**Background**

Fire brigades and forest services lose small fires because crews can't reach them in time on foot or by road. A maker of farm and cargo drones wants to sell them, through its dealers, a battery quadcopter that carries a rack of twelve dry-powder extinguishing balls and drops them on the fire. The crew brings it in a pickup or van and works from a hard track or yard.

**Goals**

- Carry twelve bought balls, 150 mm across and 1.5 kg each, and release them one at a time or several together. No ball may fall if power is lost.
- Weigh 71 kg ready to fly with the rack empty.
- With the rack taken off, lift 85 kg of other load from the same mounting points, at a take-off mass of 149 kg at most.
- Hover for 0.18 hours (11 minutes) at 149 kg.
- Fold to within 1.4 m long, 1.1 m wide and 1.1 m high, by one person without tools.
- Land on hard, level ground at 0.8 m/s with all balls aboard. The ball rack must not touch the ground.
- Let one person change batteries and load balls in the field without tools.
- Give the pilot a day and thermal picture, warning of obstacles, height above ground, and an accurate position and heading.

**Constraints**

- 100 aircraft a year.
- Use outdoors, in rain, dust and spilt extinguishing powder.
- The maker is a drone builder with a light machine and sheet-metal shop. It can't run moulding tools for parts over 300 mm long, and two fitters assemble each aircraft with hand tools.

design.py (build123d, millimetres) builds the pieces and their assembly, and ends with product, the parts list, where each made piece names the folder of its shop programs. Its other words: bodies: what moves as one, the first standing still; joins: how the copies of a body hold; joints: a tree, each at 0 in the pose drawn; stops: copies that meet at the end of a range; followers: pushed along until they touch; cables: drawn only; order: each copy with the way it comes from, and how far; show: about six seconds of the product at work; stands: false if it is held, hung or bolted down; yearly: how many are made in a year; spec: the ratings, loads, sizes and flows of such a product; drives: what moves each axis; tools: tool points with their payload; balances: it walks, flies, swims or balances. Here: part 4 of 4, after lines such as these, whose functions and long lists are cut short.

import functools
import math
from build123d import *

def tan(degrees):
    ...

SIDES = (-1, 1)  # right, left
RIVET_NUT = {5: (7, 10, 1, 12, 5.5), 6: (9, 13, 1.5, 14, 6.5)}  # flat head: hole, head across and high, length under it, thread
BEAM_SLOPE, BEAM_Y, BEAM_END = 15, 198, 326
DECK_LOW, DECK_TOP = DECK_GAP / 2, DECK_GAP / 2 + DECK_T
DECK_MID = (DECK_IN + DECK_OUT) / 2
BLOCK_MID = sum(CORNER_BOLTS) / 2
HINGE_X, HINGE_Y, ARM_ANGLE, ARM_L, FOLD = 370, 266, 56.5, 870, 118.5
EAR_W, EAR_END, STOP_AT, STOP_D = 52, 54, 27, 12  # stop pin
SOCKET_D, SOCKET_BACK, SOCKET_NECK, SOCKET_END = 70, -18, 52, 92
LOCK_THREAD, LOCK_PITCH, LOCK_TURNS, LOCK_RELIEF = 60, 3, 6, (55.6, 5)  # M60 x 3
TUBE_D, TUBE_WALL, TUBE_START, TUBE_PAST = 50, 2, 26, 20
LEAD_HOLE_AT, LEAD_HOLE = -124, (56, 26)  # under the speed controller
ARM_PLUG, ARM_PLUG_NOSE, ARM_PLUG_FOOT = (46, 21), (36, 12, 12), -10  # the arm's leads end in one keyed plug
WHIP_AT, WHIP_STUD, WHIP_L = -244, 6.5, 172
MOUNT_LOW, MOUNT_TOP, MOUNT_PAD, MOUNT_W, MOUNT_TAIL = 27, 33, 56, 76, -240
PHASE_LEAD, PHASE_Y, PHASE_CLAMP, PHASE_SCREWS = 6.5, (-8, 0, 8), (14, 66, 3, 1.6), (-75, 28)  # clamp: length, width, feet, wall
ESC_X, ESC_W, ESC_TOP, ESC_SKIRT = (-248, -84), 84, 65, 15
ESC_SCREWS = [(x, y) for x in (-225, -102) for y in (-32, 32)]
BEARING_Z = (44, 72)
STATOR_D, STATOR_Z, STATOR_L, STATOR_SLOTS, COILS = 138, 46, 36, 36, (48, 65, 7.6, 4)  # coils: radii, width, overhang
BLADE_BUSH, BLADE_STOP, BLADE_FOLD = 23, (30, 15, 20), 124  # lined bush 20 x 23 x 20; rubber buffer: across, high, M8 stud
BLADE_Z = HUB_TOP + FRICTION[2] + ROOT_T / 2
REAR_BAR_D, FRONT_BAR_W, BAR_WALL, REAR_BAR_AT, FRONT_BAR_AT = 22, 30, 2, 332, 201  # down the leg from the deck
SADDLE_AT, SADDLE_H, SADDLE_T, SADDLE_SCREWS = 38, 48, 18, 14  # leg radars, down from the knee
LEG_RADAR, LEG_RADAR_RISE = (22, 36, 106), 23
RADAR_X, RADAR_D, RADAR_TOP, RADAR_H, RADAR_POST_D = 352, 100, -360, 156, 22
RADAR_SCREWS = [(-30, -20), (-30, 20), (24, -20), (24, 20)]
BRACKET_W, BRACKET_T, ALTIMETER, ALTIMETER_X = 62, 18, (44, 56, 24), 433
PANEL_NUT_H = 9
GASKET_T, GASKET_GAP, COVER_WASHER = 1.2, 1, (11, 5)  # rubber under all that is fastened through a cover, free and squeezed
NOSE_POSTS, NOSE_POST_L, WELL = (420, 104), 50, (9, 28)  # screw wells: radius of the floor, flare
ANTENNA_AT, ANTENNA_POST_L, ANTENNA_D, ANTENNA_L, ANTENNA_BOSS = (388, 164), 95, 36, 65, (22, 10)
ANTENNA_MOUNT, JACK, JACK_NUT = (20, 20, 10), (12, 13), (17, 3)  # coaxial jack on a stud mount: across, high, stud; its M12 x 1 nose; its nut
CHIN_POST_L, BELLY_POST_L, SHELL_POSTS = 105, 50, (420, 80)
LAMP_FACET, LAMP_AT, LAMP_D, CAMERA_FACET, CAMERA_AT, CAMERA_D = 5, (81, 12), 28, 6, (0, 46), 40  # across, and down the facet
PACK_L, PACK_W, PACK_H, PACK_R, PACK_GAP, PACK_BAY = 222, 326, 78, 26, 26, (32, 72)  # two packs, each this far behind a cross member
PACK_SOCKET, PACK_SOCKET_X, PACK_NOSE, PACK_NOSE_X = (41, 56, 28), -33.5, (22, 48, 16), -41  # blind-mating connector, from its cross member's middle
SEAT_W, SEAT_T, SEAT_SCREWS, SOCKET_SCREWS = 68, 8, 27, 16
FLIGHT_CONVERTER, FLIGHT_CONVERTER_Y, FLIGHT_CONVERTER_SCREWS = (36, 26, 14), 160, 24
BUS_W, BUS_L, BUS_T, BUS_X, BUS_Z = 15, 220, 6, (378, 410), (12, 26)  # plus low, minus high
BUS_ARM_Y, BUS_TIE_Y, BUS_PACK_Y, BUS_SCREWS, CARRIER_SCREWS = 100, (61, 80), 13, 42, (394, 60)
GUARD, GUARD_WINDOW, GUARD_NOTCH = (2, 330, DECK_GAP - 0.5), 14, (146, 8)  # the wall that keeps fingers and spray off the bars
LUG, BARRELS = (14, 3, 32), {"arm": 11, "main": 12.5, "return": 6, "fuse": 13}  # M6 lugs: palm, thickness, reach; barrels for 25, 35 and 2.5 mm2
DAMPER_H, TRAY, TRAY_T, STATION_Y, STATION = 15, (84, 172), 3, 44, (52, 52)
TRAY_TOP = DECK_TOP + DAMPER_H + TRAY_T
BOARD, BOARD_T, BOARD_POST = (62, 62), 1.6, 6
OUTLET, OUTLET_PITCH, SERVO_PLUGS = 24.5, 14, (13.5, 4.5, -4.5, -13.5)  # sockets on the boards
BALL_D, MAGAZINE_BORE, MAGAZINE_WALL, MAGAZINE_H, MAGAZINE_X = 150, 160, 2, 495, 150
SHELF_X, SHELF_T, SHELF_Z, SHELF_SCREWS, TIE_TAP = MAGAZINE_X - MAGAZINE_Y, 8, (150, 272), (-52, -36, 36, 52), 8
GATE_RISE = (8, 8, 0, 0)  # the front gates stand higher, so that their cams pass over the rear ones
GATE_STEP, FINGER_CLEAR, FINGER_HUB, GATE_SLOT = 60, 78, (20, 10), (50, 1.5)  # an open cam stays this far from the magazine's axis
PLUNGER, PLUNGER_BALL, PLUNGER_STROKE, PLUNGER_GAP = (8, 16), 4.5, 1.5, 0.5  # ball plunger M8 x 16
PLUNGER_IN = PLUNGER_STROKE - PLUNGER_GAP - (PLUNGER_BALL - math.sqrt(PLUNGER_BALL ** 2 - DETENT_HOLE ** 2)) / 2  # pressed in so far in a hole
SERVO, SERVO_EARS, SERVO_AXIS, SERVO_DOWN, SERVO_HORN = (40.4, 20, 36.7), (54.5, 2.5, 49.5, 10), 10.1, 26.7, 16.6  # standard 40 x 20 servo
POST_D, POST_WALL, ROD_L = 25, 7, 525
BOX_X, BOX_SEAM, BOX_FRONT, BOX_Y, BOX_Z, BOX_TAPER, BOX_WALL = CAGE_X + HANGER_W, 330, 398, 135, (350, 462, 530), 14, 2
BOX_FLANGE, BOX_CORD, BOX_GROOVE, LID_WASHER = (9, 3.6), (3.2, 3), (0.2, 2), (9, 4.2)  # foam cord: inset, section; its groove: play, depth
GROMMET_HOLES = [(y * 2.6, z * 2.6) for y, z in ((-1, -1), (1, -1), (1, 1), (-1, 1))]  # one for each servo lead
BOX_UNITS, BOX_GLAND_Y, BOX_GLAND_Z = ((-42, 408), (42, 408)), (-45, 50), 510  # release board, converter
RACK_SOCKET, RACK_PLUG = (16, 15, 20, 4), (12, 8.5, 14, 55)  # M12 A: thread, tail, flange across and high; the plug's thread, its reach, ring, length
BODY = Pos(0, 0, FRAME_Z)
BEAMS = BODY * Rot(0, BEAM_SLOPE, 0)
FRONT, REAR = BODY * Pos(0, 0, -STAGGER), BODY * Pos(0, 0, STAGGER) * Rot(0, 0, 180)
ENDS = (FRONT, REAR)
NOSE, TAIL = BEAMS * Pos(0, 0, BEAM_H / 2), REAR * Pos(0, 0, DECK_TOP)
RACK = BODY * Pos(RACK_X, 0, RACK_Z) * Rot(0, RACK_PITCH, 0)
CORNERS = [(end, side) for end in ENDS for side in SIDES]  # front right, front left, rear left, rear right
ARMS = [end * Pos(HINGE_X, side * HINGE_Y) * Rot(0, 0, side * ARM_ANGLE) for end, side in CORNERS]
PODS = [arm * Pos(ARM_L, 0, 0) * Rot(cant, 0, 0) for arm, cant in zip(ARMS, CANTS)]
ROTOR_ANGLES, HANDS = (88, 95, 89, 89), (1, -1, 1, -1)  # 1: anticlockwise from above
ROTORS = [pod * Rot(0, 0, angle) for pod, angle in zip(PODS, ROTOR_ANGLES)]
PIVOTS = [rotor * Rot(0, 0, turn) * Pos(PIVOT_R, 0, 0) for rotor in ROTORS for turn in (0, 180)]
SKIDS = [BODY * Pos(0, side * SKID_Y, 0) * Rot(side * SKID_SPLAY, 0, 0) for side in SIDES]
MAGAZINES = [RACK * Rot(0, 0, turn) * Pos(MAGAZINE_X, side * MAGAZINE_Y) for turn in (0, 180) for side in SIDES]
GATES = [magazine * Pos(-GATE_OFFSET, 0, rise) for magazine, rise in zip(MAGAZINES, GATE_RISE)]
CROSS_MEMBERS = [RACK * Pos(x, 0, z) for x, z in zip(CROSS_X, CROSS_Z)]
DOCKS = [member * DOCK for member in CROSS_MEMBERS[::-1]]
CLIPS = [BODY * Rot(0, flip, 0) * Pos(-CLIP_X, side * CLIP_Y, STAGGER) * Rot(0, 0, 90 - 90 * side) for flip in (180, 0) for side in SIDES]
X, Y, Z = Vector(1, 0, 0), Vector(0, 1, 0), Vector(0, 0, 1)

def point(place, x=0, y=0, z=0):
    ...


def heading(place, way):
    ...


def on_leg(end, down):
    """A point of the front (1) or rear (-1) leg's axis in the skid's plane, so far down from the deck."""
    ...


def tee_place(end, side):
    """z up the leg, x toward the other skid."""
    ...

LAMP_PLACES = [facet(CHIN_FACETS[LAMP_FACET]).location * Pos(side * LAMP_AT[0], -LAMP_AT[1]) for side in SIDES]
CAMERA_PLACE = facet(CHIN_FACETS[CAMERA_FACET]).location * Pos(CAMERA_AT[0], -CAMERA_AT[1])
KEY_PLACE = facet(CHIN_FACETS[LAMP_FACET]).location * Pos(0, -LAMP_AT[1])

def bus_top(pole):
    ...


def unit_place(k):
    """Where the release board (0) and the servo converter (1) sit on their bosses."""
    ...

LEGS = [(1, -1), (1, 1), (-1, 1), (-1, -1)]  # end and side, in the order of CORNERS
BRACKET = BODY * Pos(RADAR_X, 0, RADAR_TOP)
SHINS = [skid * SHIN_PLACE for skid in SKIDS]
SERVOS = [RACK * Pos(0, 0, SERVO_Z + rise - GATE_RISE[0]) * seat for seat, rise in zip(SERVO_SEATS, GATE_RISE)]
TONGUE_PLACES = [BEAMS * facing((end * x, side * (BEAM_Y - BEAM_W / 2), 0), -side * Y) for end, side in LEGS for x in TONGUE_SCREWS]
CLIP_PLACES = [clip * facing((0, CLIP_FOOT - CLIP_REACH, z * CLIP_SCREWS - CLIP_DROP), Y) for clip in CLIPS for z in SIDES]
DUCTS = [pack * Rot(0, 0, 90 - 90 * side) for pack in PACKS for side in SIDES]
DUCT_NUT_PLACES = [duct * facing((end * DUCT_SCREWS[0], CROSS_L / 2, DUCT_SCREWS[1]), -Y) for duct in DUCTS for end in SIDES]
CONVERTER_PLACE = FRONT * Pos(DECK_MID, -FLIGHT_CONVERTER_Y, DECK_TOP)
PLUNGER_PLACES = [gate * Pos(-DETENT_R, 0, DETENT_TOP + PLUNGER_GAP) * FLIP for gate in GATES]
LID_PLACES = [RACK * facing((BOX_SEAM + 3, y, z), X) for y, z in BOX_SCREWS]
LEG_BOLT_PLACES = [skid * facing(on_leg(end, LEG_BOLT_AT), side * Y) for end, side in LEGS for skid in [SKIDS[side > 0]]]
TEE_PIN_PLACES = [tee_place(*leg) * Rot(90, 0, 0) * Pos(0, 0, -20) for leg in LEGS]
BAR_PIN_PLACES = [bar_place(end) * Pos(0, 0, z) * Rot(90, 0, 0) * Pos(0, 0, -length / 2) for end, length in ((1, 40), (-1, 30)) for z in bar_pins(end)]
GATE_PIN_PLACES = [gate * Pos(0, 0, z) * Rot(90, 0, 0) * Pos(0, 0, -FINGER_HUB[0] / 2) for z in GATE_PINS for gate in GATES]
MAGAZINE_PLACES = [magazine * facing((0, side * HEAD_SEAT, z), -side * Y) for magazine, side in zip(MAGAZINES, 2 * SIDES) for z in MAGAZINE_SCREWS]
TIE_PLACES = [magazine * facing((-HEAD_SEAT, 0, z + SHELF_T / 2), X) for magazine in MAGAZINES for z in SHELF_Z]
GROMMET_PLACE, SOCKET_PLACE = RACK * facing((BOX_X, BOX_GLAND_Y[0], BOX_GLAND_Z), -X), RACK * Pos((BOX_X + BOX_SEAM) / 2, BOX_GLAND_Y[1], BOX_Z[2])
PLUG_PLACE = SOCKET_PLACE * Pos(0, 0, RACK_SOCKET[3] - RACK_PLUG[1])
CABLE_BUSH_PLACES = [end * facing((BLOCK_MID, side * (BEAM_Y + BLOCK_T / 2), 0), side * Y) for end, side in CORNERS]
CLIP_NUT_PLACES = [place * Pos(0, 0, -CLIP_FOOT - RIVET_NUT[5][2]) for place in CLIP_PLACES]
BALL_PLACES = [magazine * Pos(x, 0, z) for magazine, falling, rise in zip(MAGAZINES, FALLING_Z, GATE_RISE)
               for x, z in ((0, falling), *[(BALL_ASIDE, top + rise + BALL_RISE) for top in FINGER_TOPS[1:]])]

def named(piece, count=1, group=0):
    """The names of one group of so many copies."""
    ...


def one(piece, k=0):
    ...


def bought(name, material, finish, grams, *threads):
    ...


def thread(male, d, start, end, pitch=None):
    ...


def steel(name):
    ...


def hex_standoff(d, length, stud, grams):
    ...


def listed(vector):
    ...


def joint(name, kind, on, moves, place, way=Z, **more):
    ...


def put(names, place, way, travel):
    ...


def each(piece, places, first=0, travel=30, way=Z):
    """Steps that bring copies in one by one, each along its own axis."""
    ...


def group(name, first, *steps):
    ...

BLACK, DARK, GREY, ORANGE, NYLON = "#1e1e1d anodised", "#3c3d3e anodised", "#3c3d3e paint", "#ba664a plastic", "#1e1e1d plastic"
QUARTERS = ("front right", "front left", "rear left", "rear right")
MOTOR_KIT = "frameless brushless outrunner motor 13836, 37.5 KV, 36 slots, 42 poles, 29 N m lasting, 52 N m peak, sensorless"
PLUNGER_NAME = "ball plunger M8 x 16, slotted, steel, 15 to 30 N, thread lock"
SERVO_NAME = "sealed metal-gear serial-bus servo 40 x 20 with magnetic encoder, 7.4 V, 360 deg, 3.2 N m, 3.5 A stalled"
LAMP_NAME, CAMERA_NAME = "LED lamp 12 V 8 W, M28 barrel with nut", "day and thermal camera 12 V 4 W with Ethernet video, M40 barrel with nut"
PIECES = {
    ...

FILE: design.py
    "Motor stator": bought(MOTOR_KIT, "steel and copper", "copper", 1550), "Motor rotor": bought(MOTOR_KIT, "steel and magnets", "#1e1e1d paint", 720),
    "Bearing outer ring": {"bought": "BEARING 6004"}, "Bearing inner ring": {"bought": "BEARING 6004"},
    "Speed controller": bought("potted field-oriented speed controller, 18S 80 V, 120 A lasting, 300 A peak, CAN", "aluminium", "#333332 paint", 700,
                               *[thread(False, 4, (x, y, MOUNT_TOP), (x, y, MOUNT_TOP + 9)) for x, y in ESC_SCREWS]),
    "Arm plug": bought("keyed, latching plug for the speed controller, two poles of 200 A and a CAN pair", "PA6", NYLON, 40),
    "Disc spring": {**bought("disc spring DIN 2093 C, 40 x 20.4 x 1, 1020 N", "stainless spring steel", "blackened steel", 7.3), "flexible": True},
    "Wave washer": {**bought("wave spring washer for bearing 6004, 41.6 x 35 x 0.5, 75 N", "spring steel", "blackened steel", 1.6), "flexible": True},
    "Hinge circlip": {**bought("external circlip DIN 471 15 x 1, groove 14.3 x 1.1", "spring steel", "blackened steel", 0.7), "flexible": True},
    "Blade bush": bought("composite bush 20 x 23 x 20", "stainless steel strip with sintered bronze and PTFE lining", "stainless steel", 15),
    "Blade stop": bought("rubber buffer 30 x 15, M8 stud, thread lock", "rubber", "black rubber", 26, thread(True, 8, (0, 0, 0), (0, 0, -BLADE_STOP[2]))),
    "Detent plunger": bought(PLUNGER_NAME, "steel", "blackened steel", 4.8, thread(True, PLUNGER[0], (0, 0, 0), (0, 0, -PLUNGER[1]))),
    "Detent ball": bought(PLUNGER_NAME, "hardened steel", "bright steel", 0.4),
    "Gate spacer": bought(f"nylon spacer 10.3 x 14 x {GATE_RISE[0]}", "PA6", NYLON, 0.6),
    "Servo spacer": bought(f"aluminium spacer tube 6 x 3.2 x {GATE_RISE[0]}", "aluminium", BLACK, 0.4),
    "Stator key": bought("parallel key DIN6885 A 5 x 5 x 20, steel C45", "steel C45", "bright steel", 3.7),
    "Stop pin": bought("hardened dowel pin 12 m6 x 80, stainless steel, ISO 8734", "stainless steel 420", "blackened steel", 70),
    "Deck dowel": bought("hardened dowel pin 8 m6 x 20, steel, ISO 8734", "hardened steel", "bright steel", 7.8),
    "Ring brake screw": bought("nylon-tipped socket set screw M8 x 20", "steel, 45H", "blackened steel", 5, thread(True, 8, (0, 0, 0), (0, 0, -18))),
    "Cable bush": bought("flanged plain bush 30 x 34 x 26, flange 42, plastic", "filled pa6 with solid lubricant", "dark grey plastic", 9),
    "Friction washer": bought("nylon washer 20.5 x 42 x 1", "PA6", NYLON, 1.2),
    "Hinge bush": bought("flanged composite bush 15 x 17 x 9, flange 23", "mild steel strip with sintered bronze and PTFE lining", "tin-plated steel", 5),
    "Gate bush": bought("flanged plain bush 10 x 12 x 10, flange 18, plastic", "filled pa6 with solid lubricant", "dark grey plastic", 0.7),
    "Whip antenna": bought("2.4 GHz whip antenna with bulkhead stud", "TPE", NYLON, 18),
    "Satellite antenna": bought("helical RTK satellite antenna, screw-on coaxial base M12 x 1", "ASA", NYLON, 35,
                                thread(False, JACK[0], (0, 0, JACK_NUT[1] - 0.5), (0, 0, JACK[1] - 2), 1)),
    "Antenna mount": bought("antenna mount with M6 stud, M12 x 1 coaxial jack and side socket", "aluminium", "aluminium", 22, thread(True, JACK[0], (0, 0, 0), (0, 0, JACK[1]), 1),
                            thread(True, 6, (0, 0, -ANTENNA_MOUNT[1]), (0, 0, -sum(ANTENNA_MOUNT[1:])))),
    "Antenna mount nut": bought("panel nut M12 x 1, 17 across flats", "brass, nickel plated", "nickel", 3.5, thread(False, JACK[0], (0, 0, 0), (0, 0, JACK_NUT[1]), 1)),
    "Lamp": bought(LAMP_NAME, "aluminium", NYLON, 35, thread(True, LAMP_D, (0, 0, GASKET_GAP), (0, 0, -20), 1)),
    "Lamp nut": bought("panel nut M28 x 1", "PA6", NYLON, 3.4, thread(False, LAMP_D, (0, 0, 0), (0, 0, PANEL_NUT_H), 1)),
    "Camera": bought(CAMERA_NAME, "aluminium", NYLON, 120, thread(True, CAMERA_D, (0, 0, GASKET_GAP), (0, 0, -40), 1)),
    "Camera nut": bought("panel nut M40 x 1", "PA6", NYLON, 6, thread(False, CAMERA_D, (0, 0, 0), (0, 0, PANEL_NUT_H), 1)),
    "Leg radar": bought("77 GHz obstacle radar 12 V 2 W, CAN", "PC", "#a9adbb plastic", 110,
                        *[thread(False, 4, (SADDLE_T, 0, z * SADDLE_SCREWS), (SADDLE_T + 10, 0, z * SADDLE_SCREWS)) for z in SIDES]),
    "Scanning radar": bought("all-round radar 12 V 10 W, CAN", "PC", NYLON, 480, *[thread(False, 4, (x, y, 0), (x, y, -10)) for x, y in RADAR_SCREWS]),
    "Altimeter": bought("24 GHz radar altimeter 12 V 1.5 W, CAN", "PC", NYLON, 60),
    "Battery pack": bought("lithium battery pack 18S 66.6 V 30 Ah, 380 A peak, with management board, thermistors, fuse, pre-charge and switch",
                           "lithium cells in a case", "#222220 plastic", 10500),
    "Battery plug": bought("keyed blind-mating battery connector, two poles of 250 A lasting and 500 A peak, with signal contacts", "PA6", NYLON, 150,
                           *[thread(False, 4, *[(PACK_NOSE_X, side * SOCKET_SCREWS, z - PACK_SOCKET[2] / 2) for z in (0, 10)]) for side in SIDES]),
    **{piece: bought(f"blind rivet nut M{d}, flat head, sheet 0.5-3, steel", "zinc steel", "zinc steel", grams,
                     thread(False, d, (0, 0, RIVET_NUT[d][4] - RIVET_NUT[d][3]), (0, 0, -RIVET_NUT[d][3])))
       for piece, d, grams in (("Clip rivet nut", 5, 2), ("Duct rivet nut", 5, 2), ("Pack rivet nut", 6, 4.3))},
    "Thumb screw": bought("knurled captive thumb screw M6 x 20 with locking ratchet", "stainless steel", "blackened steel", 21, thread(True, 6, (0, 0, 0), (0, 0, -20))),
    "Cable lug": bought("tubular cable lug terminal 25 mm2, M6", "copper", "tin", 11), "Main lug": bought("tubular cable lug terminal 35 mm2, M6", "copper", "tin", 15),
    "Return lug": bought("tubular cable lug terminal 2.5 mm2, M6", "copper", "tin", 8),
    "Terminal fuse": bought("sealed fuse holder on an M6 ring terminal, two ways, each with a fuse 4 A 125 V DC", "copper and PA6", NYLON, 14),
    "Terminal washer": bought("conical spring washer M6, DIN 6796, 6.4 x 14 x 1.5", "spring steel", "zinc steel", 1.4),
    **{piece: bought(f"sealed M12 panel socket, {code}-coded, 4 contacts of 4 A 250 V, M16 x 1.5", "brass, nickel plated", "nickel", 21,
                     thread(True, RACK_SOCKET[0], (0, 0, 0), (0, 0, -RACK_SOCKET[1]), 1.5),
                     thread(False, RACK_PLUG[0], (0, 0, RACK_SOCKET[3]), (0, 0, RACK_SOCKET[3] - RACK_PLUG[1] - 0.5), 1))
       for piece, code in (("Rack socket", "A"), ("Key socket", "D"))},  # coded apart, so that the rack's plug can't go into the key's socket
    **{piece: bought("panel nut M16 x 1.5, 19 across flats", "brass, nickel plated", "nickel", 2.8, thread(False, RACK_SOCKET[0], (0, 0, 0), (0, 0, 3), 1.5))
       for piece in ("Rack socket nut", "Key socket nut")},
    "Motor key": bought("sealed M12 loop plug, D-coded, two bridged pairs of contacts, screw ring with vibration lock", "PA6", "#c0301f plastic", 15,
                        thread(True, RACK_PLUG[0], (0, 0, 0), (0, 0, RACK_PLUG[1]), 1)),
    "Rack plug": bought("sealed M12 cable plug, A-coded, 4 shrouded contacts of 4 A 250 V", "PA6", NYLON, 23, thread(True, RACK_PLUG[0], (0, 0, 0), (0, 0, RACK_PLUG[1]), 1)),
    "Tray damper": bought("rubber buffer mount 15 x 15 M4, stud and tapped hole", "rubber", "black rubber", 7.6, thread(True, 4, (0, 0, 0), (0, 0, -10)),
                          thread(False, 4, (0, 0, DAMPER_H), (0, 0, DAMPER_H - 4))),
    "Flight controller": bought("flight controller with three inertial sensors, barometer and compass, two diode-ORed supply inputs, hardware motor-enable loop, 12 V 4 W, CAN", "aluminium", "#333332 paint", 90),
    "Radio and satellite receiver": bought("2.4 GHz radio and video link with dual-antenna RTK receiver, 12 V 8 W", "aluminium", "aluminium", 110),
    "Avionics converter": bought("DC converter 40-90 V to 12 V 15 A, with input fuse", "aluminium", "aluminium", 150),
    "Flight converter": bought("potted DC converter 40-90 V to 12 V 3 A", "aluminium", "aluminium", 35),
    "Servo converter": bought("potted DC converter 40-90 V to 7.4 V 20 A", "aluminium", "aluminium", 140),
    "Servo case": bought(SERVO_NAME, "aluminium", NYLON, 64), "Servo output": bought(SERVO_NAME, "steel", "aluminium", 4),
    "Grommet": {**bought("sealing rubber grommet for a 16 mm hole in 2 mm, four holes of 3, flange 20", "rubber EPDM", "black rubber", 1.8), "flexible": True},
    "Lid seal": bought("closed-cell EPDM foam cord 3 x 3, 860 long, ends bonded", "foam", "black rubber", 2),
    **{piece: bought(f"flat rubber washer {bore} x {d} x {GASKET_T}", "rubber EPDM", "black rubber", grams) for piece, d, bore, grams in (
        ("Cover washer", *COVER_WASHER, 0.1), ("Antenna gasket", ANTENNA_D, ANTENNA_D - 8, 0.6), ("Lamp gasket", LAMP_D + 5, LAMP_D, 0.3),
        ("Camera gasket", CAMERA_D + 5, CAMERA_D, 0.5), ("Lid washer", *LID_WASHER, 0.1))},
    "Fire ball": {**bought("dry-powder fire extinguishing ball 150 mm", "foam shell with powder", "#c0301f plastic", 1500), "prop": True},
    "Short standoff": hex_standoff(5, NOSE_POST_L, 8, 11), "Chin spacer": bought(f"aluminium spacer tube 10 x 5.3 x {CHIN_POST_L}", "aluminium", BLACK, 16),
    "Antenna standoff": hex_standoff(6, ANTENNA_POST_L - ANTENNA_MOUNT[1], 8, 17), "Board standoff": hex_standoff(3, BOARD_POST, 6, 0.5),
    "Tee pin": bought("spring pin 5 x 40, ISO 8752", "stainless spring steel", "blackened steel", 4),
    "Rear bar pin": bought("spring pin 5 x 30, ISO 8752", "stainless spring steel", "blackened steel", 3),
    "Gate pin": bought("spring pin 3 x 20, ISO 8752", "stainless spring steel", "blackened steel", 0.7),
    # Every machine screw that has no lock nut or spring under it is locked: with thread lock in metal, with a nylon patch next to plastics.
    **{piece: steel(name) for piece, name in {
        "Cross member screw, thread lock": "ISO4762 M6x12", "Tongue screw, thread lock": "ISO7380 M8x30", "Corner bolt, thread lock": "ISO4762 M8x90",
        "Cross pin": "ISO2338 6x55", "Pin set screw, thread lock": "ISO4026 M4x10", "Clip screw, nylon patch": "ISO4762 M5x25", "Clamp screw, thread lock": "ISO4762 M5x30",
        "Controller screw, thread lock": "ISO4762 M4x12", "Shroud screw, nylon patch": "ISO4762 M4x10", "Motor screw, thread lock": "ISO4762 M6x16",
        "Retainer screw, thread lock": "ISO7380 M8x20", "Hub screw, thread lock": "ISO4762 M6x20", "Leg bolt": "ISO4762 M6x45", "Leg nut": "ISO7040 M6",
        "Saddle screw, nylon patch": "ISO4762 M4x45", "Post screw, thread lock": "ISO4762 M6x20", "Radar screw, nylon patch": "ISO4762 M4x25",
        "Altimeter screw": "TAPPING 2.9x13", "Cover screw, nylon patch": "ISO7380 M5x12", "Chin screw, nylon patch": "ISO4762 M5x120",
        "Carrier screw, nylon patch": "ISO4762 M4x10", "Bus bar screw": "TAPPING 4.2x16",
        "Terminal screw": "ISO7380 M6x12", "Tray screw, thread lock": "ISO7380 M4x6", "Unit screw, thread lock": "ISO4762 M3x6", "Board screw, nylon patch": "ISO4762 M3x6",
        "Magazine screw": "ISO7380 M4x12", "Magazine nut": "ISO10511 M4", "Magazine tie screw, thread lock": "ISO7380 M4x8",
        "Shelf screw, thread lock": "ISO7380 M5x12", "Servo screw, thread lock": "ISO4762 M3x6", "Servo washer": "ISO7089 M3", "Tie rod": f"ROD M10x{ROD_L}",
        "Tie rod nut": "ISO7040 M10", "Hanger screw, thread lock": "ISO7380 M6x16", "Hanger bolt, thread lock": "ISO4762 M6x65", "Box screw, thread lock": "ISO7380 M5x12",
        "Boss screw": "TAPPING 2.9x9.5", "Lid screw": "TAPPING 4.2x13", "Pod dowel": "ISO2338 6x14", "Blade bolt, thread lock": "ISO7380 M10x45",
        "Lead clamp screw, nylon patch": "ISO7380 M3x10", "Socket screw, nylon patch": "ISO4762 M4x12", "Seat screw, nylon patch": "ISO4762 M5x16",
        "Duct screw, nylon patch": "ISO7380 M5x16", "Converter screw, thread lock": "ISO4762 M4x10", "Long servo screw, thread lock": "ISO4762 M3x16"}.items()},
}
DROP = 500
TUBES = [one(f"{quarter.capitalize()} arm tube") for quarter in QUARTERS]
BLADES = [one("Anticlockwise blade" if HANDS[k // 2] > 0 else "Clockwise blade", k // 4 * 2 + k % 2) for k in range(8)]
SOCKETS = [one(f"{quarter.capitalize()} leg socket") for quarter in QUARTERS]
TEES = named("Front tee", 2) + named("Rear tee", 2)
CAMS = [f"{level} gate cam" for level in ("Lower", "Middle", "Upper")]
PINNED = [*CAMS, "Detent wheel"]
BODIES, JOINTS, JOINS, STOPS, DRIVES, FOLLOWERS = {"frame": ["Right beam-1"]}, [], [], [], [], []
for k, quarter in enumerate(QUARTERS):
    arm, rotor, lock, gate, detent = [f"{quarter} {body}" for body in ("arm", "rotor", "lock", "gate", "detent")]
    side = CORNERS[k][1]
    BODIES[arm] = [one(piece, k) for piece in ("Arm socket", "Cross pin", "Arm collar", "Motor mount", "Speed controller", "Motor shroud", "Motor base", "Motor stator",
                                               "Stator key", "Lead guard", "Hinge pin", "Hinge circlip", "Pod dowel", "Phase lead clamp", "Arm plug", "Wave washer")]
    BODIES[arm] += [TUBES[k]] + ["Whip antenna-1"] * (k == 3)
    for piece, count in (("Clamp cap", 3), ("Clamp screw, thread lock", 6), ("Controller screw, thread lock", 4), ("Shroud screw, nylon patch", 2), ("Motor screw, thread lock", 4), ("Bearing outer ring", 2),
                         ("Pin set screw, thread lock", 2), ("Lead clamp screw, nylon patch", 2)):
        BODIES[arm] += named(piece, count, k)
    BODIES[lock] = [one("Lock ring", k), one("Ring brake screw", k)]
    BODIES[rotor] = [one(piece, k) for piece in ("Motor shaft", "Bearing spacer", "Retainer", "Retainer screw, thread lock", "Motor rotor", "Motor bell", "Propeller hub",
                                                 "Hub strap", "Blade stop")]
    for piece, count in (("Bearing inner ring", 2), ("Hub screw, thread lock", 4), ("Friction washer", 4), ("Disc spring", 2), ("Blade sleeve", 2),
                         ("Blade bolt, thread lock", 2)):
        BODIES[rotor] += named(piece, count, k)
    BODIES[gate] = [one(piece, k) for piece in ("Gate shaft", "Servo output", "Gate spacer", *PINNED)] + [one("Gate pin", k + 4 * level) for level in range(4)]
    BODIES[detent] = [one("Detent ball", k)]
    # To fold an arm: lay both blades back along it, a little outward, and screw the ring off the ears. Folded, it snaps into its clip.
    stowed = {rotor: 90 + 9 * side - ROTOR_ANGLES[k], f"{quarter} blade 1": 90, f"{quarter} blade 2": -90, lock: 360 * LOCK_TURNS}
    JOINTS.append(joint(f"{quarter} fold", "hinge", "frame", arm, ARMS[k], side * Z, range=[0, FOLD], after=stowed,
                        holds_by=[one("Lock ring", k), one("Upper deck", k // 2)]))
    JOINTS.append(joint(lock, "screw", arm, lock, ARMS[k], X, pitch=LOCK_PITCH, range=[0, 360 * math.ceil((SOCKET_END - EAR_END) / LOCK_PITCH)], comes_out=True,
                        holds_by=[one("Ring brake screw", k), one("Arm socket", k)]))
    JOINTS.append(joint(rotor, "hinge", arm, rotor, ROTORS[k] * Pos(0, 0, BEARING_Z[1])))
    STOPS += [{"joint": f"{quarter} fold", "at": 0, "between": [one("Arm socket", k), one("Stop pin", k)]},
              {"joint": lock, "at": 0, "between": [one("Lock ring", k), one("Upper deck", k // 2)]}]
    DRIVES.append({"joint": rotor, "by": [one("Motor stator", k), one("Motor rotor", k)], "rated": 29, "peak": 52, "speed": 12000})
    for b in (2 * k, 2 * k + 1):
        blade = f"{quarter} blade {b % 2 + 1}"
        BODIES[blade] = [BLADES[b], one("Blade bush", b)]
        JOINTS.append(joint(blade, "hinge", rotor, blade, PIVOTS[b] * Pos(0, 0, BLADE_Z), range=[-BLADE_FOLD, BLADE_FOLD],
                            holds_by=[one("Friction washer", 2 * b + 1), BLADES[b]]))
        STOPS += [{"joint": blade, "at": end * BLADE_FOLD, "between": [BLADES[b], one("Blade stop", k)]} for end in SIDES]
        JOINS.append([one("Blade bush", b), BLADES[b], "press"])
    JOINTS.append(joint(gate, "hinge", "frame", gate, GATES[k] * Pos(0, 0, SHELF_Z[0]), range=[-3 * GATE_STEP, 2 * GATE_STEP]))
    JOINTS.append(joint(detent, "slide", "frame", detent, PLUNGER_PLACES[k], range=[round(PLUNGER_IN - PLUNGER_STROKE, 2), round(PLUNGER_IN, 2)]))
    FOLLOWERS.append({"joint": detent, "between": [one("Detent ball", k), one("Detent wheel", k)], "toward": 1})
    DRIVES.append({"joint": gate, "by": [one("Servo case", k), one("Servo output", k)], "rated": 1.1, "peak": 3.2, "speed": 460})
    fallen = {}
    for level in range(3):
        drop, place = f"{quarter} ball {level + 1}", BALL_PLACES[3 * k + level]
        fall = round(place.position.Z + DROP - level * (BALL_D + 2))
        BODIES[drop] = [one("Fire ball", 3 * k + level)]
        JOINTS.append(joint(drop, "slide", "frame", drop, place, -Z, range=[0, fall], loose=True, **({"after": {gate: level * GATE_STEP, **fallen}} if level else {})))
        fallen[drop] = fall
    JOINS += [[TUBES[k], one("Arm socket", k), "glue"], [one("Cross pin", k), one("Arm socket", k), "press"],
              [one("Arm collar", k), TUBES[k], "glue"], [one("Lead guard", k), TUBES[k], "glue"], [one("Pod dowel", k), one("Motor mount", k), "press"]]
    JOINS += [[one("Motor stator", k), one("Motor base", k), "glue"], [one("Motor rotor", k), one("Motor bell", k), "glue"]]
    JOINS.append([one("Arm plug", k), one("Speed controller", k), "press"])  # sprung contacts with a latch, pulled by hand
    JOINS += [[piece, TUBES[k], "clamp"] for piece in (*named("Clamp cap", 3, k), one("Motor mount", k))]
    JOINS += [[one("Bearing outer ring", 2 * k), one("Motor base", k), "glue"]] + [[ring, one("Motor shaft", k), "press"] for ring in named("Bearing inner ring", 2, k)]
    for level, deck in enumerate(("Lower deck", "Upper deck")):
        JOINS += [[one("Hinge bush", k + 4 * level), one(deck, k // 2), "press"], [one("Stop pin", k), one(deck, k // 2), "press"],
                  [one("Deck dowel", k + 4 * level), one("Corner block", k), "press"], [one("Gate bush", k + 4 * level), one("Gate shelf", level), "press"]]
    JOINS += [[one("Gate pin", k + 4 * level), piece, "press"] for level in range(4) for piece in (one("Gate shaft", k), one(PINNED[level], k))]
    beam = "Left beam-1" if k in (1, 2) else "Right beam-1"
    JOINS += [[one("Corner block", k), beam, "glue"], [one("Cable bush", k), one("Corner block", k), "press"], [one("Tee pin", k), TEES[k], "press"]]
    nuts = [one("Pack rivet nut", k), *named("Clip rivet nut", 2, k), *named("Duct rivet nut", 2, k)]
    JOINS += [[nut, ("Right beam-1", "Left beam-1")[k % 2], "crimp"] for nut in nuts]
JOINS += [["Tee pin-5", "Front tee-1", "press"], ["Tee pin-6", "Front tee-2", "press"], ["Tee pin-7", "Radar bracket-1", "press"],
          ["Rear bar pin-1", "Rear tee-2", "press"], ["Rear bar pin-2", "Rear tee-1", "press"]]
JOINS += [["Whip antenna-1", TUBES[3], "glue"], ["Grommet-1", "Control box-1", "snap"]]


def motor_steps(k):
    """One motor with its mount and controller, built on the bench. Each bearing is pressed on by its inner ring."""
    pod, name = PODS[k], f"{QUARTERS[k]} motor"
    lower, upper = [[one("Bearing outer ring", 2 * k + level), one("Bearing inner ring", 2 * k + level)] for level in (0, 1)]
    return [group(f"{name} bell", one("Motor bell", k), put(one("Motor rotor", k), pod, -Z, 20)),
            group(f"{name} spindle", one("Motor shaft", k), put(upper, pod, -Z, 45), put(one("Bearing spacer", k), pod, -Z, 35)),
            group(name, one("Motor base", k), put(one("Stator key", k), pod, X, 10), put(one("Motor stator", k), pod, Z, 50), put(one("Wave washer", k), pod, Z, 25),
                  put(f"@{name} spindle", pod, Z, 50), put(lower, pod, -Z, 30), put(one("Retainer", k), pod, -Z, 20),
                  put(one("Retainer screw, thread lock", k), pod, -Z, 35),
                  put(f"@{name} bell", pod, Z, 75), put(one("Propeller hub", k), pod, Z, 20), put(named("Hub screw, thread lock", 4, k), pod, Z, 30),
                  put(one("Motor mount", k), pod, -Z, 20), put(named("Motor screw, thread lock", 4, k), pod, -Z, 50), put(one("Pod dowel", k), pod, Z, 20),
                  put(one("Phase lead clamp", k), pod, -X, 30), put(named("Lead clamp screw, nylon patch", 2, k), pod, Z, 75),
                  put(one("Speed controller", k), pod, Z, 30), put(named("Controller screw, thread lock", 4, k), pod, -Z, 40), put(one("Arm plug", k), pod, -Z, 50))]


def arm_steps(k):
    arm, pod = ARMS[k], PODS[k]
    return [*motor_steps(k), group(f"{QUARTERS[k]} arm", one("Arm socket", k), put(TUBES[k], arm, X, 80), put(one("Cross pin", k), arm, Z, 70),
                                   put(one("Lock ring", k), arm, X, ARM_L), put(one("Ring brake screw", k), arm, -Z, 30), put(one("Arm collar", k), arm, X, ARM_L),
                                   put(one("Lead guard", k), pod, Z, 15), *[put("Whip antenna-1", arm, -Z, 20)] * (k == 3),
                                   put(f"@{QUARTERS[k]} motor", pod, Z, 50), put(named("Clamp cap", 3, k), pod, -Z, 40), put(named("Clamp screw, thread lock", 6, k), pod, -Z, 40),
                                   put(one("Motor shroud", k), pod, -Z, 110), put(named("Shroud screw, nylon patch", 2, k), pod, -Z, 80)),
            put(f"@{QUARTERS[k]} arm", arm, X, 100), put(one("Hinge pin", k), arm, Z, 90), put(one("Hinge circlip", k), arm, -Z, 10),
            {"put": named("Pin set screw, thread lock", 2, k), "path": [listed(heading(arm, way)) for way in ((-14, 0, 0), (0, 120 * CORNERS[k][1], 0))]}]


def blade_steps(k):
    rotor, pair, washers = ROTORS[k], (2 * k, 2 * k + 1), named("Friction washer", 4, k)
    return [*[group(f"blade {b + 1}", BLADES[b], put(one("Blade bush", b), rotor, Z, 25)) for b in pair],
            put(one("Blade stop", k), rotor, Z, 25), put(named("Blade sleeve", 2, k), rotor, Z, 10), put(washers[::2], rotor, Z, 30),
            *[put(f"@blade {b + 1}", rotor, Z, 40) for b in pair], put(washers[1::2], rotor, Z, 10), put(named("Disc spring", 2, k), rotor, Z, 10),
            put(one("Hub strap", k), rotor, Z, 10), put(named("Blade bolt, thread lock", 2, k), rotor, Z, 50)]


def deck_steps(e):
    end, name = ENDS[e], ("front", "rear")[e]
    return [group(f"{name} lower deck", one("Lower deck", e), put(named("Hinge bush", 2, e), end, Z, 15),
                  *[put("Radar post-1", end, -Z, 10), put("Post screw, thread lock-1", end, Z, 25)] * (e == 0),
                  put(one("Bus carrier", e), end, Z, 10), put(named("Carrier screw, nylon patch", 2, e), end, Z, 40), put(named("Bus bar", 2, e), end, Z, 10),
                  put(named("Bus bar screw", 4, e), end, Z, 20),
                  put([*named("Cable lug", 4, e), *named("Main lug", 4, e), one("Terminal fuse", e), one("Return lug", e)], end, Z, 15),
                  put(named("Terminal washer", 10, e), end, Z, 10), put(named("Terminal screw", 10, e), end, Z, 15)),
            put(f"@{name} lower deck", end, -Z, 60),
            group(f"{name} upper deck", one("Upper deck", e), put(named("Hinge bush", 2, e + 2), end, -Z, 15), put(named("Tray damper", 4, e), end, Z, 15),
                  put(one("Avionics tray", e), end, Z, 10), put(named("Tray screw, thread lock", 4, e), end, Z, 15)),
            put(f"@{name} upper deck", end, Z, 30), put(named("Stop pin", 2, e), end, Z, 90)]


def skid_steps(s):
    legs = [k for k, leg in enumerate(LEGS) if leg[1] == SIDES[s]]
    steps = []
    for k in legs:
        steps += [put(TEES[k], tee_place(*LEGS[k]), Z, 360), put(one("Tee pin", k), TEE_PIN_PLACES[k], Z, 50), put(SOCKETS[k], tee_place(*LEGS[k]), Z, 60),
                  put(one("Leg bolt", k), LEG_BOLT_PLACES[k], Z, 60), put(one("Leg nut", k), LEG_BOLT_PLACES[k], -Z, 20)]
    return group(f"skid {s + 1}", one("Skid", s), *steps, put(one("Leg saddle", 2 * s), SHINS[s], X, 30), put(one("Leg saddle", 2 * s + 1), SHINS[s], -X, 30),
                 put(one("Leg radar", s), SHINS[s], X, 20), put(named("Saddle screw, nylon patch", 2, s), SHINS[s], -X, 55))

def rack_steps():
    halves = [group(f"rack half {h + 1}", one("Rack frame", h),
                    *[put(named("Rack hanger", 2), RACK, X, 20), put(named("Hanger screw, thread lock", 4), RACK, -X, 25)] * (h == 0),
                    *each("Magazine", MAGAZINES[2 * h:2 * h + 2], 2 * h, MAGAZINE_H),
                    *each("Magazine screw", MAGAZINE_PLACES[4 * h:4 * h + 4], 4 * h, 15), *each("Magazine nut", MAGAZINE_PLACES[4 * h:4 * h + 4], 4 * h, 10, -Z))
              for h in (0, 1)]
    return [*halves,
            group("servos", "Servo plate-1", put(named("Servo spacer", 8), RACK, -Z, 10),
                  *[put([one("Servo case", k), one("Servo output", k)], RACK, -Z, 40) for k in range(4)], put(named("Servo washer", 16), RACK, -Z, 25),
                  put(named("Servo screw, thread lock", 8) + named("Long servo screw, thread lock", 8), RACK, -Z, 25)),
            group("upper shelf", "Gate shelf-2", put(named("Gate bush", 4, 1), RACK, Z, 15),
                  *[put([one("Detent plunger", k), one("Detent ball", k)], RACK, Z, 25) for k in range(4)]),
            group("control box", "Control box-1", put("Release board-1", RACK, X, 50), put("Servo converter-1", RACK, X, 50),
                  put(named("Boss screw", 8), RACK, X, 50), put("Grommet-1", GROMMET_PLACE, Z, 12), put("Rack socket-1", RACK, Z, 20),
                  put("Rack socket nut-1", RACK, -Z, 16), put("Lid seal-1", RACK, X, 10)),
            group("rack", "Gate shelf-1", put(named("Gate bush", 4), RACK, Z, 15), put("Tie rod-1", RACK, Z, 30), put("Tie rod nut-1", RACK, -Z, 25),
                  put(named("Gate shaft", 4), RACK, Z, 200), put(named("Gate spacer", 2), RACK, Z, 230), put(named(CAMS[1], 4), RACK, Z, 230),
                  put(named(CAMS[0], 4), RACK, -Z, 40), put(named("Detent wheel", 4), RACK, Z, 130), put(named("Gate spacer", 2, 1), RACK, Z, 130),
                  *each("Gate pin", GATE_PIN_PLACES[:8], 0, 22), *each("Gate pin", GATE_PIN_PLACES[12:], 12, 22), put("Shelf post-1", RACK, Z, 520),
                  put("@upper shelf", RACK, Z, 420), put(named(CAMS[2], 4), RACK, Z, 40), *each("Gate pin", GATE_PIN_PLACES[8:12], 8, 22),
                  put("Lower rack post-1", RACK, Z, 400), put("@servos", RACK, Z, 300), put("Upper rack post-1", RACK, Z, 280), put("@rack half 1", RACK, X, 120),
                  put("@rack half 2", RACK, -X, 120),
                  put(named("Shelf screw, thread lock", 8), RACK, -Y, 20), put(named("Shelf screw, thread lock", 8, 1), RACK, Y, 20),
                  *each("Magazine tie screw, thread lock", TIE_PLACES, 0, 15),
                  put("@control box", RACK, X, 20), put(named("Box screw, thread lock", 4), RACK, X, 60)),
            put("@rack", RACK, -Z, 700), put("Tie rod nut-2", RACK, Z, 25), put(named("Hanger bolt, thread lock", 2), RACK, Z, 75), put("Rack plug-1", RACK, Z, 15),
            {"put": ["Control box lid-1"], "path": [listed(heading(RACK, (2, 0, -8))), [0, -500, 0]]},
            *each("Lid washer", LID_PLACES, 0, 90), *each("Lid screw", LID_PLACES, 0, 90)]


def shell_steps():
    """The front shell's spacers and long screws stay with it, so that it drops a little and comes forward over the front bar;
    the rear one drops a little and slides back past the leg bolts."""
    lamps = [FRONT * lamp for lamp in LAMP_PLACES]
    return [group("nose", "Front shell-1", *each("Lamp gasket", lamps), put("Camera gasket-1", FRONT * CAMERA_PLACE, Z, 10), *each("Lamp", lamps),
                  *each("Lamp nut", lamps, 0, 30, -Z), put("Key socket-1", FRONT * KEY_PLACE, Z, 20), put("Key socket nut-1", FRONT * KEY_PLACE, -Z, 16),
                  put("Camera-1", FRONT * CAMERA_PLACE, Z, 55), put("Camera nut-1", FRONT * CAMERA_PLACE, -Z, 50),
                  put(named("Chin spacer", 2), BODY, Z, 150), put(named("Cover washer", 2, 2), BODY, -Z, 10), put(named("Chin screw, nylon patch", 2), BODY, -Z, 125)),
            {"put": ["@nose"], "path": [[0, 0, -30], [300, 0, 0]]},
            put(named("Short standoff", 2, 1), BODY, -Z, 80), {"put": ["Rear shell-1"], "path": [[0, 0, -20], [-62, 0, 0], [0, 0, -120]]},
            *[put(named(piece, 2, 1), BODY, -Z, 30) for piece in ("Cover washer", "Cover screw, nylon patch")]]


ORDER = [{"put": ["Right beam-1"]}, put(named("Cross member", 2), BODY, Y, 20), put(named("Cross member screw, thread lock", 4), BODY, -Y, 50),
         put("Left beam-1", BODY, Y, 20), put(named("Cross member screw, thread lock", 4, 1), BODY, Y, 50),
         put(named("Corner block", 2), BEAMS, X, 90), put(named("Corner block", 2, 1), BEAMS, -X, 90), *each("Tongue screw, thread lock", TONGUE_PLACES, 0, 40),
         *each("Cable bush", CABLE_BUSH_PLACES), put(named("Deck dowel", 4), BODY, -Z, 25), put(named("Deck dowel", 4, 1), BODY, Z, 25),
         put(named("Pack rivet nut", 4), BEAMS, Z, 20), *each("Clip rivet nut", CLIP_NUT_PLACES),
         *each("Duct rivet nut", DUCT_NUT_PLACES), *each("Cable duct", DUCTS, 0, 20, -Y), *each("Duct screw, nylon patch", DUCT_NUT_PLACES, 0, 45),
         *[step for k, dock in enumerate(DOCKS) for step in (
             put(one("Socket seat", k), RACK, -Z, 20), put(named("Seat screw, nylon patch", 2, k), RACK, -Z, 25), put(one("Battery plug", k), dock, -X, 50),
             put(named("Socket screw, nylon patch", 2, k), dock, -Z, 20))],
         *each("Arm clip", CLIPS, 0, 20, Y), *each("Clip screw, nylon patch", CLIP_PLACES), *deck_steps(0), *deck_steps(1),
         skid_steps(0), skid_steps(1), group("front bar", "Front bar-1", put("Radar bracket-1", BODY, Y, 260), put("Tee pin-7", BAR_PIN_PLACES[2], -Z, 50)),
         group("undercarriage", "@skid 1", put("@front bar", BODY, Y, 40), put("Rear bar-1", BODY, Y, 40), put("@skid 2", BODY, Y, 40),
               *each("Tee pin", BAR_PIN_PLACES[:2], 4, 50), *each("Rear bar pin", BAR_PIN_PLACES[3:], 0, 40)),
         put("@undercarriage", BODY, -Z, 60), put(named("Corner bolt, thread lock", 8), BODY, Z, 100), put("Post screw, thread lock-2", BODY, -Z, 40),
         put("Scanning radar-1", BODY, -Z, 20), put(named("Radar screw, nylon patch", 4), BODY, Z, 30),
         put("Altimeter-1", BODY, -Z, 20), put(named("Altimeter screw", 2), BODY, -Z, 40), *[step for k in range(4) for step in arm_steps(k)], *rack_steps(),
         *shell_steps(),
         put(["Flight controller-1", "Radio and satellite receiver-1", "Avionics converter-1"], BODY, Z, 20), put(named("Unit screw, thread lock", 12), BODY, Z, 40),
         put("Flight converter-1", BODY, Z, 20), put(named("Converter screw, thread lock", 2), BODY, Z, 20),
         put(named("Board standoff", 4), BODY, Z, 15), put("Power board-1", BODY, Z, 10), put(named("Board screw, nylon patch", 4), BODY, Z, 15),
         put(named("Short standoff", 2) + named("Antenna standoff", 2), BODY, Z, 15), put(named("Antenna mount", 2), BODY, Z, 15),
         put("Front canopy-1", NOSE, Z, 150), *[put(named(piece, 2), BODY, Z, 30) for piece in ("Cover washer", "Cover screw, nylon patch")],
         put("Rear canopy-1", BODY, Z, 110), *[put(named(piece, 2), BODY, Z, 20) for piece in ("Antenna mount nut", "Antenna gasket", "Satellite antenna")],
         *[step for k in range(4) for step in blade_steps(k)],
         # The magazines are loaded from the top, the cams handing each ball down to its place; the steps leave the cams as drawn
         *[put([one("Fire ball", 3 * k + level) for k in range(4)], RACK, Z, 800) for level in range(3)],
         put(named("Battery pack", 2), BEAMS, Z, 100), put(named("Thumb screw", 4), BEAMS, Z, 25),
         put("Motor key-1", FRONT * KEY_PLACE, Z, 30)]


def lead(d, colour, *corners):
    """A cable along straight runs with bends of over three diameters. A name among the corners says which body carries the ones after it."""
    spots, body = [], "frame"
    for corner in corners:
        if isinstance(corner, str):
            body = corner
        else:
            spots.append((body, corner))
    ways = [(b[1] - a[1]).normalized() for a, b in zip(spots, spots[1:])]
    through = [(*spots[0], ways[0])]
    for (behind, _), (body, at), before, after in zip(spots, spots[1:], ways, ways[1:]):
        reach = max(BEND * d * tan(before.get_angle(after) / 2), 2)
        through += [(behind, at - before * reach, before), (body, at + after * reach, after)]
    return {"d": d, "finish": f"{colour} rubber", "through": [[body, listed(at), listed(way)] for body, at, way in [*through, (*spots[-1], ways[-1])]]}


def via(place, *spots):
    return [point(place, *spot) for spot in spots]


def into_arm(k, x, across, z):
    """Through the corner block, and past hinge pin and cross pin on the inner side of the fold; the lead slides in the tube as the arm folds."""
    end, side = CORNERS[k]
    return [*via(end, (x, side * (BEAM_Y - 24), z), (x, side * (BEAM_Y + 24), z)), f"{QUARTERS[k]} arm",
            *via(ARMS[k], (-14, side * across, z), (SOCKET_END, side * across, z))]


def to_arm_plug(k, z):
    return via(PODS[k], (MOUNT_TAIL - 60, 0, z), (LEAD_HOLE_AT - ARM_PLUG[0] / 2, 0, z))


def from_lug(end, pole, y, barrel, *xs):
    """The mouth of a lug that points inboard, and places in line with it."""
    return via(end, *[(x, y, bus_top(pole) + BARRELS[barrel] / 2 + 0.2) for x in (BUS_X[pole] - LUG[2], *xs)])


def to_beam(end, pole, side):
    """A main lead, from its lug round to its place beside the beam."""
    turn = point(end.inverse() * BEAMS, (321 if end is FRONT else -321), 0, MAIN_Z[pole])
    return [*from_lug(end, pole, side * BUS_TIE_Y[pole], "main", 309), point(end, turn.X, side * HARNESS_Y, turn.Z)]


def lane(side, k):
    """A small lead's place in the ducts, under the cross members, and its way there inside the main leads."""
    y, z, (x, inboard), turn = LANES[k]
    return via(BEAMS, (x, side * inboard, z), (turn, side * y, z))


def lane_end(side, k, x, y):
    """At the rear it goes under the main leads, and rises behind them."""
    return [point(BEAMS, -294, side * LANES[k][0], LANES[k][1]), point(REAR, x, -side * y, LANES[k][1] - 16)]


# Rails and what hangs on them, all:
#   66.6 V, 300 A hovering at full load, 760 A peak: each pack (fuse, pre-charge and its own switch inside) sits down on a keyed socket, which feeds the
#     bus bars at its end through 35 mm2 leads; a 35 mm2 pair ties the ends; a 25 mm2 pair runs through each arm to its speed controller's plug
#     (75 A hovering, 190 A peak). A data lead from each socket tells the flight controller that pack's charge, temperature and faults.
#   Motors: three 10 mm2 phase leads from each speed controller (105 A hovering, 205 A peak), which finds the rotor's angle without a sensor and takes
#     its orders on CAN from the flight controller. The stop button on the remote control, or the loss of those orders, makes all four cut their motors.
#     The key in the nose closes two loops side by side; with both open, the flight controller can't send those orders.
#   66.6 V taps: each has a 4 A fuse on the plus bar's terminal, and 1 mm2 leads. They feed three converters, so that a short in a side load
#     leaves the flight controller a supply.
#   12 V, 5 A: the avionics converter, on the rear bars, feeds the power board. Its fused outlets go to the flight controller's first input, the camera,
#     the two lamps (switched on the board) and the radars (one chain with their CAN pair).
#   12 V, 1 A: the flight converter, on the front bars, feeds the flight controller's second input and nothing else. The radio hangs behind both inputs.
#   7.4 V, 14 A with all four servos stalled (1.8 A through the rack's plug): the servo converter, on the front bars, feeds the release board, which takes
#     a serial line from the flight controller, arms the rail, and has a 4 A fuse and a serial line for each servo.
#   Video: an Ethernet lead from the camera to the radio. Antennas: a coaxial lead from the radio to each antenna mount, and one through the rear right
#     arm to the whip.
# The small plugs on the bought units, the ties that hold the harness and the sleeving on the lugs aren't drawn
BEND, ARM_LEAD, MAIN_LEAD, POLES, HARNESS_Y, MAIN_Z, UNIT_Z = 3.2, 9, 11, ("red", "black"), 173, (-5.5, 5.5), TRAY_TOP + 12
LANES = [(177, -30.2, (288, 130), 256), (169, -29.5, (278, 126), 250), (172, -36, (298, 118), 262)]
UNIT_IN, UNIT_SIDE, SOCKET_FACE, SOCKET_SIDE = DECK_MID - STATION[0] / 2 + 4, STATION[1] / 2 + 4, PACK_SOCKET_X + PACK_SOCKET[0] / 2, PACK_SOCKET[1] / 2
SOCKET_Z, BEHIND_PACK, PLUG_END, SOCKET_TAIL = TRAY_TOP + BOARD_POST + BOARD_T + 3, 1 + MAIN_LEAD / 2 - PACK_GAP, RACK_PLUG[3], -RACK_SOCKET[1]
CABLES = []
for pole, colour in enumerate(POLES):
    sign = 2 * pole - 1
    CABLES.append(lead(MAIN_LEAD, colour, *via(DOCKS[0], (SOCKET_FACE, sign * 21, 0), (24, sign * 21, 0)),
                       *from_lug(FRONT, pole, sign * BUS_PACK_Y, "main", 330)[::-1]))
    CABLES.append(lead(MAIN_LEAD, colour, *via(DOCKS[1], *[(BEHIND_PACK, -y, MAIN_Z[pole]) for y in (SOCKET_SIDE, HARNESS_Y)]), *to_beam(REAR, pole, 1)[::-1]))
    CABLES.append(lead(MAIN_LEAD, colour, *to_beam(FRONT, pole, 1), *to_beam(REAR, pole, -1)[::-1]))
    for k, (end, side) in enumerate(CORNERS):
        lug = via(end, *[(BUS_X[pole], side * (BUS_ARM_Y + LUG[2] + out), bus_top(pole) + BARRELS["arm"] / 2 + 0.2) for out in (0, 14)])
        CABLES.append(lead(ARM_LEAD, colour, *lug, *into_arm(k, BLOCK_MID - 8, 12.6, 4.7 * sign), *to_arm_plug(k, 4.7 * sign)))
    tap, x, y = ("fuse", "return")[pole], 324 + 9 * pole, -BUS_TIE_Y[pole]
    CABLES.append(lead(3, colour, *from_lug(REAR, pole, sign * BUS_PACK_Y, tap, x), *via(REAR, *[(to, -27 + 7 * pole, UNIT_Z + 10) for to in (x, UNIT_IN)])))
    CABLES.append(lead(3, colour, *from_lug(FRONT, pole, y - 1.5, tap, x),
                       *via(FRONT, *[(to, 6 * sign - FLIGHT_CONVERTER_Y, DECK_TOP + 8) for to in (x, DECK_MID - FLIGHT_CONVERTER[0] / 2)])))
    CABLES.append(lead(3, colour, *from_lug(FRONT, pole, y + 1.5, tap, x), point(FRONT, x, -44, 28 + 4 * pole),
                       *via(PLUG_PLACE, (3.2 * pole - 0.4, 1.5, PLUG_END + 20 + 4 * pole), (3.2 * pole - 0.4, 1.5, PLUG_END))))
for k, (end, side) in enumerate(CORNERS):
    arm, pod, low = f"{QUARTERS[k]} arm", PODS[k], MOUNT_TOP + PHASE_LEAD / 2
    CABLES += [lead(PHASE_LEAD, "black", arm, *via(pod, (ESC_X[1], y, low), (-COILS[1], y, low), (-COILS[0] - 6, y, low + 2.6))) for y in PHASE_Y]
    if k < 2:
        x = DECK_MID + 6 * side
        start = via(FRONT, (x, -STATION_Y + UNIT_SIDE, UNIT_Z + 4), (x, 0, UNIT_Z + 4), (x, 0, 21), (BLOCK_MID - 4, side * 150, 21))
    else:
        over = [(UNIT_IN, -36, UNIT_Z + 6), (295, -36, UNIT_Z + 6), (293, 76, UNIT_Z - 6)] if side < 0 else [(UNIT_IN, -56, UNIT_Z), (295, -56, UNIT_Z)]
        start = [*via(FRONT, *over), *lane(-side, 1), *lane_end(-side, 1, 325, GUARD_NOTCH[0]),
                 *via(REAR, (327, side * GUARD_NOTCH[0], 26.5), (BLOCK_MID - 4, side * GUARD_NOTCH[0], 26.5))]
    CABLES.append(lead(4, "grey", *start, *into_arm(k, BLOCK_MID - 4, 9.8, 12), *to_arm_plug(k, 13)))
for side, first in ((-1, (UNIT_IN, -STATION_Y - 22, UNIT_Z)), (1, (DECK_MID - OUTLET, STATION_Y + OUTLET_PITCH, SOCKET_Z))):  # to the radio, and from the converter
    CABLES.append(lead(6, "grey", *via(FRONT, first, (305, *first[1:])), *lane(side, 0), *lane_end(side, 0, 330, 162),
                       *via(REAR, (333, -side * 158, 46), (328, -side * STATION_Y, UNIT_Z), (UNIT_IN, -side * STATION_Y, UNIT_Z))))
CABLES.append(lead(4, "blue", *via(FRONT * CAMERA_PLACE, (-8, 0, -46), (-8, 0, -68)), *via(FRONT, (452, -18, 0), (452, -18, 46), (315, -18, 46)), *lane(-1, 2),
                   *lane_end(-1, 2, 329, 134), *via(REAR, (329, 134, 30), (337, STATION_Y + 16, UNIT_Z - 4), (UNIT_IN, STATION_Y + 16, UNIT_Z - 4))))
CABLES.append(lead(3, "grey", *via(FRONT, (UNIT_IN, -46, UNIT_Z), (280, -46, UNIT_Z)),
                   *via(DOCKS[0], (30, -71, 0), (BEHIND_PACK, -71, 0), (BEHIND_PACK, -SOCKET_SIDE, 0))))
CABLES.append(lead(3, "grey", *via(FRONT, (UNIT_IN, -27, UNIT_Z + 6), (316, -27, UNIT_Z + 6), (316, 78, UNIT_Z + 6)), *lane(1, 2),
                   *via(DOCKS[1], (4, *LANES[2][:2]), (BEHIND_PACK, 150, LANES[2][1]), (BEHIND_PACK, 130, 0), (BEHIND_PACK, SOCKET_SIDE, 0))))
CABLES.append(lead(3, "black", *via(CONVERTER_PLACE, (0, FLIGHT_CONVERTER[1] / 2, 8), (0, 40, 8)),
                   *via(FRONT, (DECK_MID, -100, UNIT_Z), (DECK_MID, -STATION_Y - UNIT_SIDE, UNIT_Z))))
for side in SIDES:
    x, y, z = ANTENNA_AT[0], ANTENNA_AT[1] - ANTENNA_MOUNT[0] / 2, DECK_TOP + ANTENNA_POST_L - 16
    CABLES.append(lead(2.5, "black", *via(REAR, (x, STATION_Y + 10 * side, TRAY_TOP + 28), (x, STATION_Y + 10 * side, 97), (x, side * (y - 20), 97),
                                          (x, side * (y - 6), z), (x, side * y, z))))
CABLES.append(lead(2.5, "black", *via(REAR, (DECK_MID + 4, STATION_Y + UNIT_SIDE, UNIT_Z), (DECK_MID + 4, 118, UNIT_Z), (DECK_MID + 4, 118, -14),
                                      (DECK_MID + 4, 156, -14)), *into_arm(3, BLOCK_MID - 4, 9.8, -12),
                   *via(ARMS[3], (ARM_L + WHIP_AT - 40, 0, -11.4), (ARM_L + WHIP_AT, 0, -11.4), (ARM_L + WHIP_AT, 0, 5 - TUBE_D / 2))))
for d, unit, depth, y in ((3, LAMP_PLACES[0], 26, -OUTLET_PITCH), (4, CAMERA_PLACE, 46, 0), (3, LAMP_PLACES[1], 26, OUTLET_PITCH)):
    CABLES.append(lead(d, "black", *via(FRONT * unit, (0, 0, -depth), (0, 0, -depth - 22)),
                       *via(FRONT, (452, STATION_Y + y, 0), (452, STATION_Y + y, SOCKET_Z), (DECK_MID + OUTLET, STATION_Y + y, SOCKET_Z))))
CABLES.append(lead(3, "grey", *via(FRONT * KEY_PLACE, (0, 0, SOCKET_TAIL), (0, 0, SOCKET_TAIL - 22)),
                   *via(FRONT, (452, -STATION_Y, 20), (452, -STATION_Y, UNIT_Z), (DECK_MID + STATION[0] / 2 - 4, -STATION_Y, UNIT_Z))))
CABLES.append(lead(4, "grey", *via(FRONT, (DECK_MID + 12, STATION_Y - OUTLET, SOCKET_Z), (DECK_MID + 12, -STATION_Y + UNIT_SIDE, SOCKET_Z))))
CABLES.append(lead(4, "black", *via(FRONT, (DECK_MID - OUTLET, STATION_Y - OUTLET_PITCH, SOCKET_Z), (337, STATION_Y - OUTLET_PITCH, SOCKET_Z),
                                    (337, STATION_Y - OUTLET_PITCH, -50), (RADAR_X, 14, -80)),
                   *via(BRACKET, (0, 14, 70), (0, 39, 30), (0, 39, 0))))
CABLES.append(lead(3, "black", *via(BRACKET, (RADAR_D / 2 - 3, 0, -12), (ALTIMETER_X - RADAR_X - ALTIMETER[0] / 2, 0, -12))))
for side, skid, shin in zip(SIDES, SKIDS, SHINS):
    middle = SADDLE_T + LEG_RADAR[0] / 2
    CABLES.append(lead(3, "black", *via(BRACKET, (18, side * 39, 0), (18, side * 39, 22), (62, side * 60, 30), (64, side * 180, 24)),
                       point(skid, *(on_leg(1, FRONT_BAR_AT + 60) - Y * side * 18)),
                       *via(shin, (0, -side * 18, 56), (middle - 8, -side * 34, 46), (middle, -side * 34, 30), (middle, -side * LEG_RADAR[1] / 2, 30))))
# The rack's supply and its serial line share one sealed plug.
CABLES.append(lead(2.5, "grey", *via(FRONT, (UNIT_IN, -19, UNIT_Z - 4), (325, -19, UNIT_Z - 4)), *via(PLUG_PLACE, (-3, -2, PLUG_END + 34), (-3, -2, PLUG_END))))
CABLES.append(lead(4, "black", *via(SOCKET_PLACE, (0, 1.25, SOCKET_TAIL), (0, 1.25, BOX_UNITS[1][1] + UNIT_SIDE - BOX_Z[2]))))
CABLES.append(lead(2.5, "grey", *via(SOCKET_PLACE, (0, -2, SOCKET_TAIL), (0, -2, SOCKET_TAIL - 30)), *via(RACK * unit_place(0), (12, 50, 5), (12, OUTLET, 5))))
CABLES.append(lead(6, "black", *via(RACK * unit_place(1), (4 - STATION[0] / 2, 0, 8)), *via(RACK * unit_place(0), (OUTLET, 0, 8))))
for k, servo in enumerate(SERVOS):
    (dy, dz), tail = GROMMET_HOLES[k], SERVO_AXIS - SERVO[0]
    near = point(RACK.inverse() * servo, tail - 28)
    CABLES.append(lead(3, "black", *via(servo, (tail, 0, 5 - SERVO_DOWN), (tail - 28, 0, 5 - SERVO_DOWN)),
                       *via(RACK, (near.X, near.Y, BOX_GLAND_Z + dz), (110, 2 * dy, BOX_GLAND_Z + dz), (215, dy, BOX_GLAND_Z + dz),
                            (255, BOX_GLAND_Y[0] + dy, BOX_GLAND_Z + dz), (BOX_SEAM - 10 + 1.5 * dz, BOX_GLAND_Y[0] + dy, BOX_GLAND_Z + dz)),
                       *via(RACK * unit_place(0), (-OUTLET, SERVO_PLUGS[k], 27), (-OUTLET, SERVO_PLUGS[k], 6))))


def drops(level):
    return {j["name"]: j["range"][1] for j in JOINTS if j["name"].endswith(f"ball {level}")}


def beat(turns, seconds, **moves):
    return {"move": {**{f"{quarter} rotor": 360 * turns * hand for quarter, hand in zip(QUARTERS, HANDS)}, **moves}, "seconds": seconds, "steady": True}


product = {
    "name": "Firefighting quadcopter drone with a twelve-ball rack",
    "yearly": 100,
    "balances": True,
    "stands": False,
    "pieces": PIECES, "bodies": BODIES, "joins": JOINS, "joints": JOINTS, "stops": STOPS, "followers": FOLLOWERS, "drives": DRIVES,
    "order": ORDER, "cables": CABLES,
    "tools": [{"on": "Cross member-1", "at": listed(CROSS_MEMBERS[0].position), "payload_kg": 85}],
    "show": [beat(2, 1, **drops(1)), beat(3.5, 0.75, **{f"{quarter} gate": GATE_STEP for quarter in QUARTERS}), beat(6, 1.25, **drops(2)),
             beat(7.5, 0.75, **{f"{quarter} gate": 2 * GATE_STEP for quarter in QUARTERS}), beat(10, 1.25, **drops(3)),
             beat(12, 1, **{f"{quarter} gate": -3 * GATE_STEP for quarter in QUARTERS})],
    "spec": {"grams": 71000,
             "volts": 66.6, "run_hours": 0.18,
             "loads": [{"on": hub, "newtons": 365, "way": [0, 0, 1]} for hub in named("Propeller hub", 4)]},  # each rotor's share of 149 kg
}
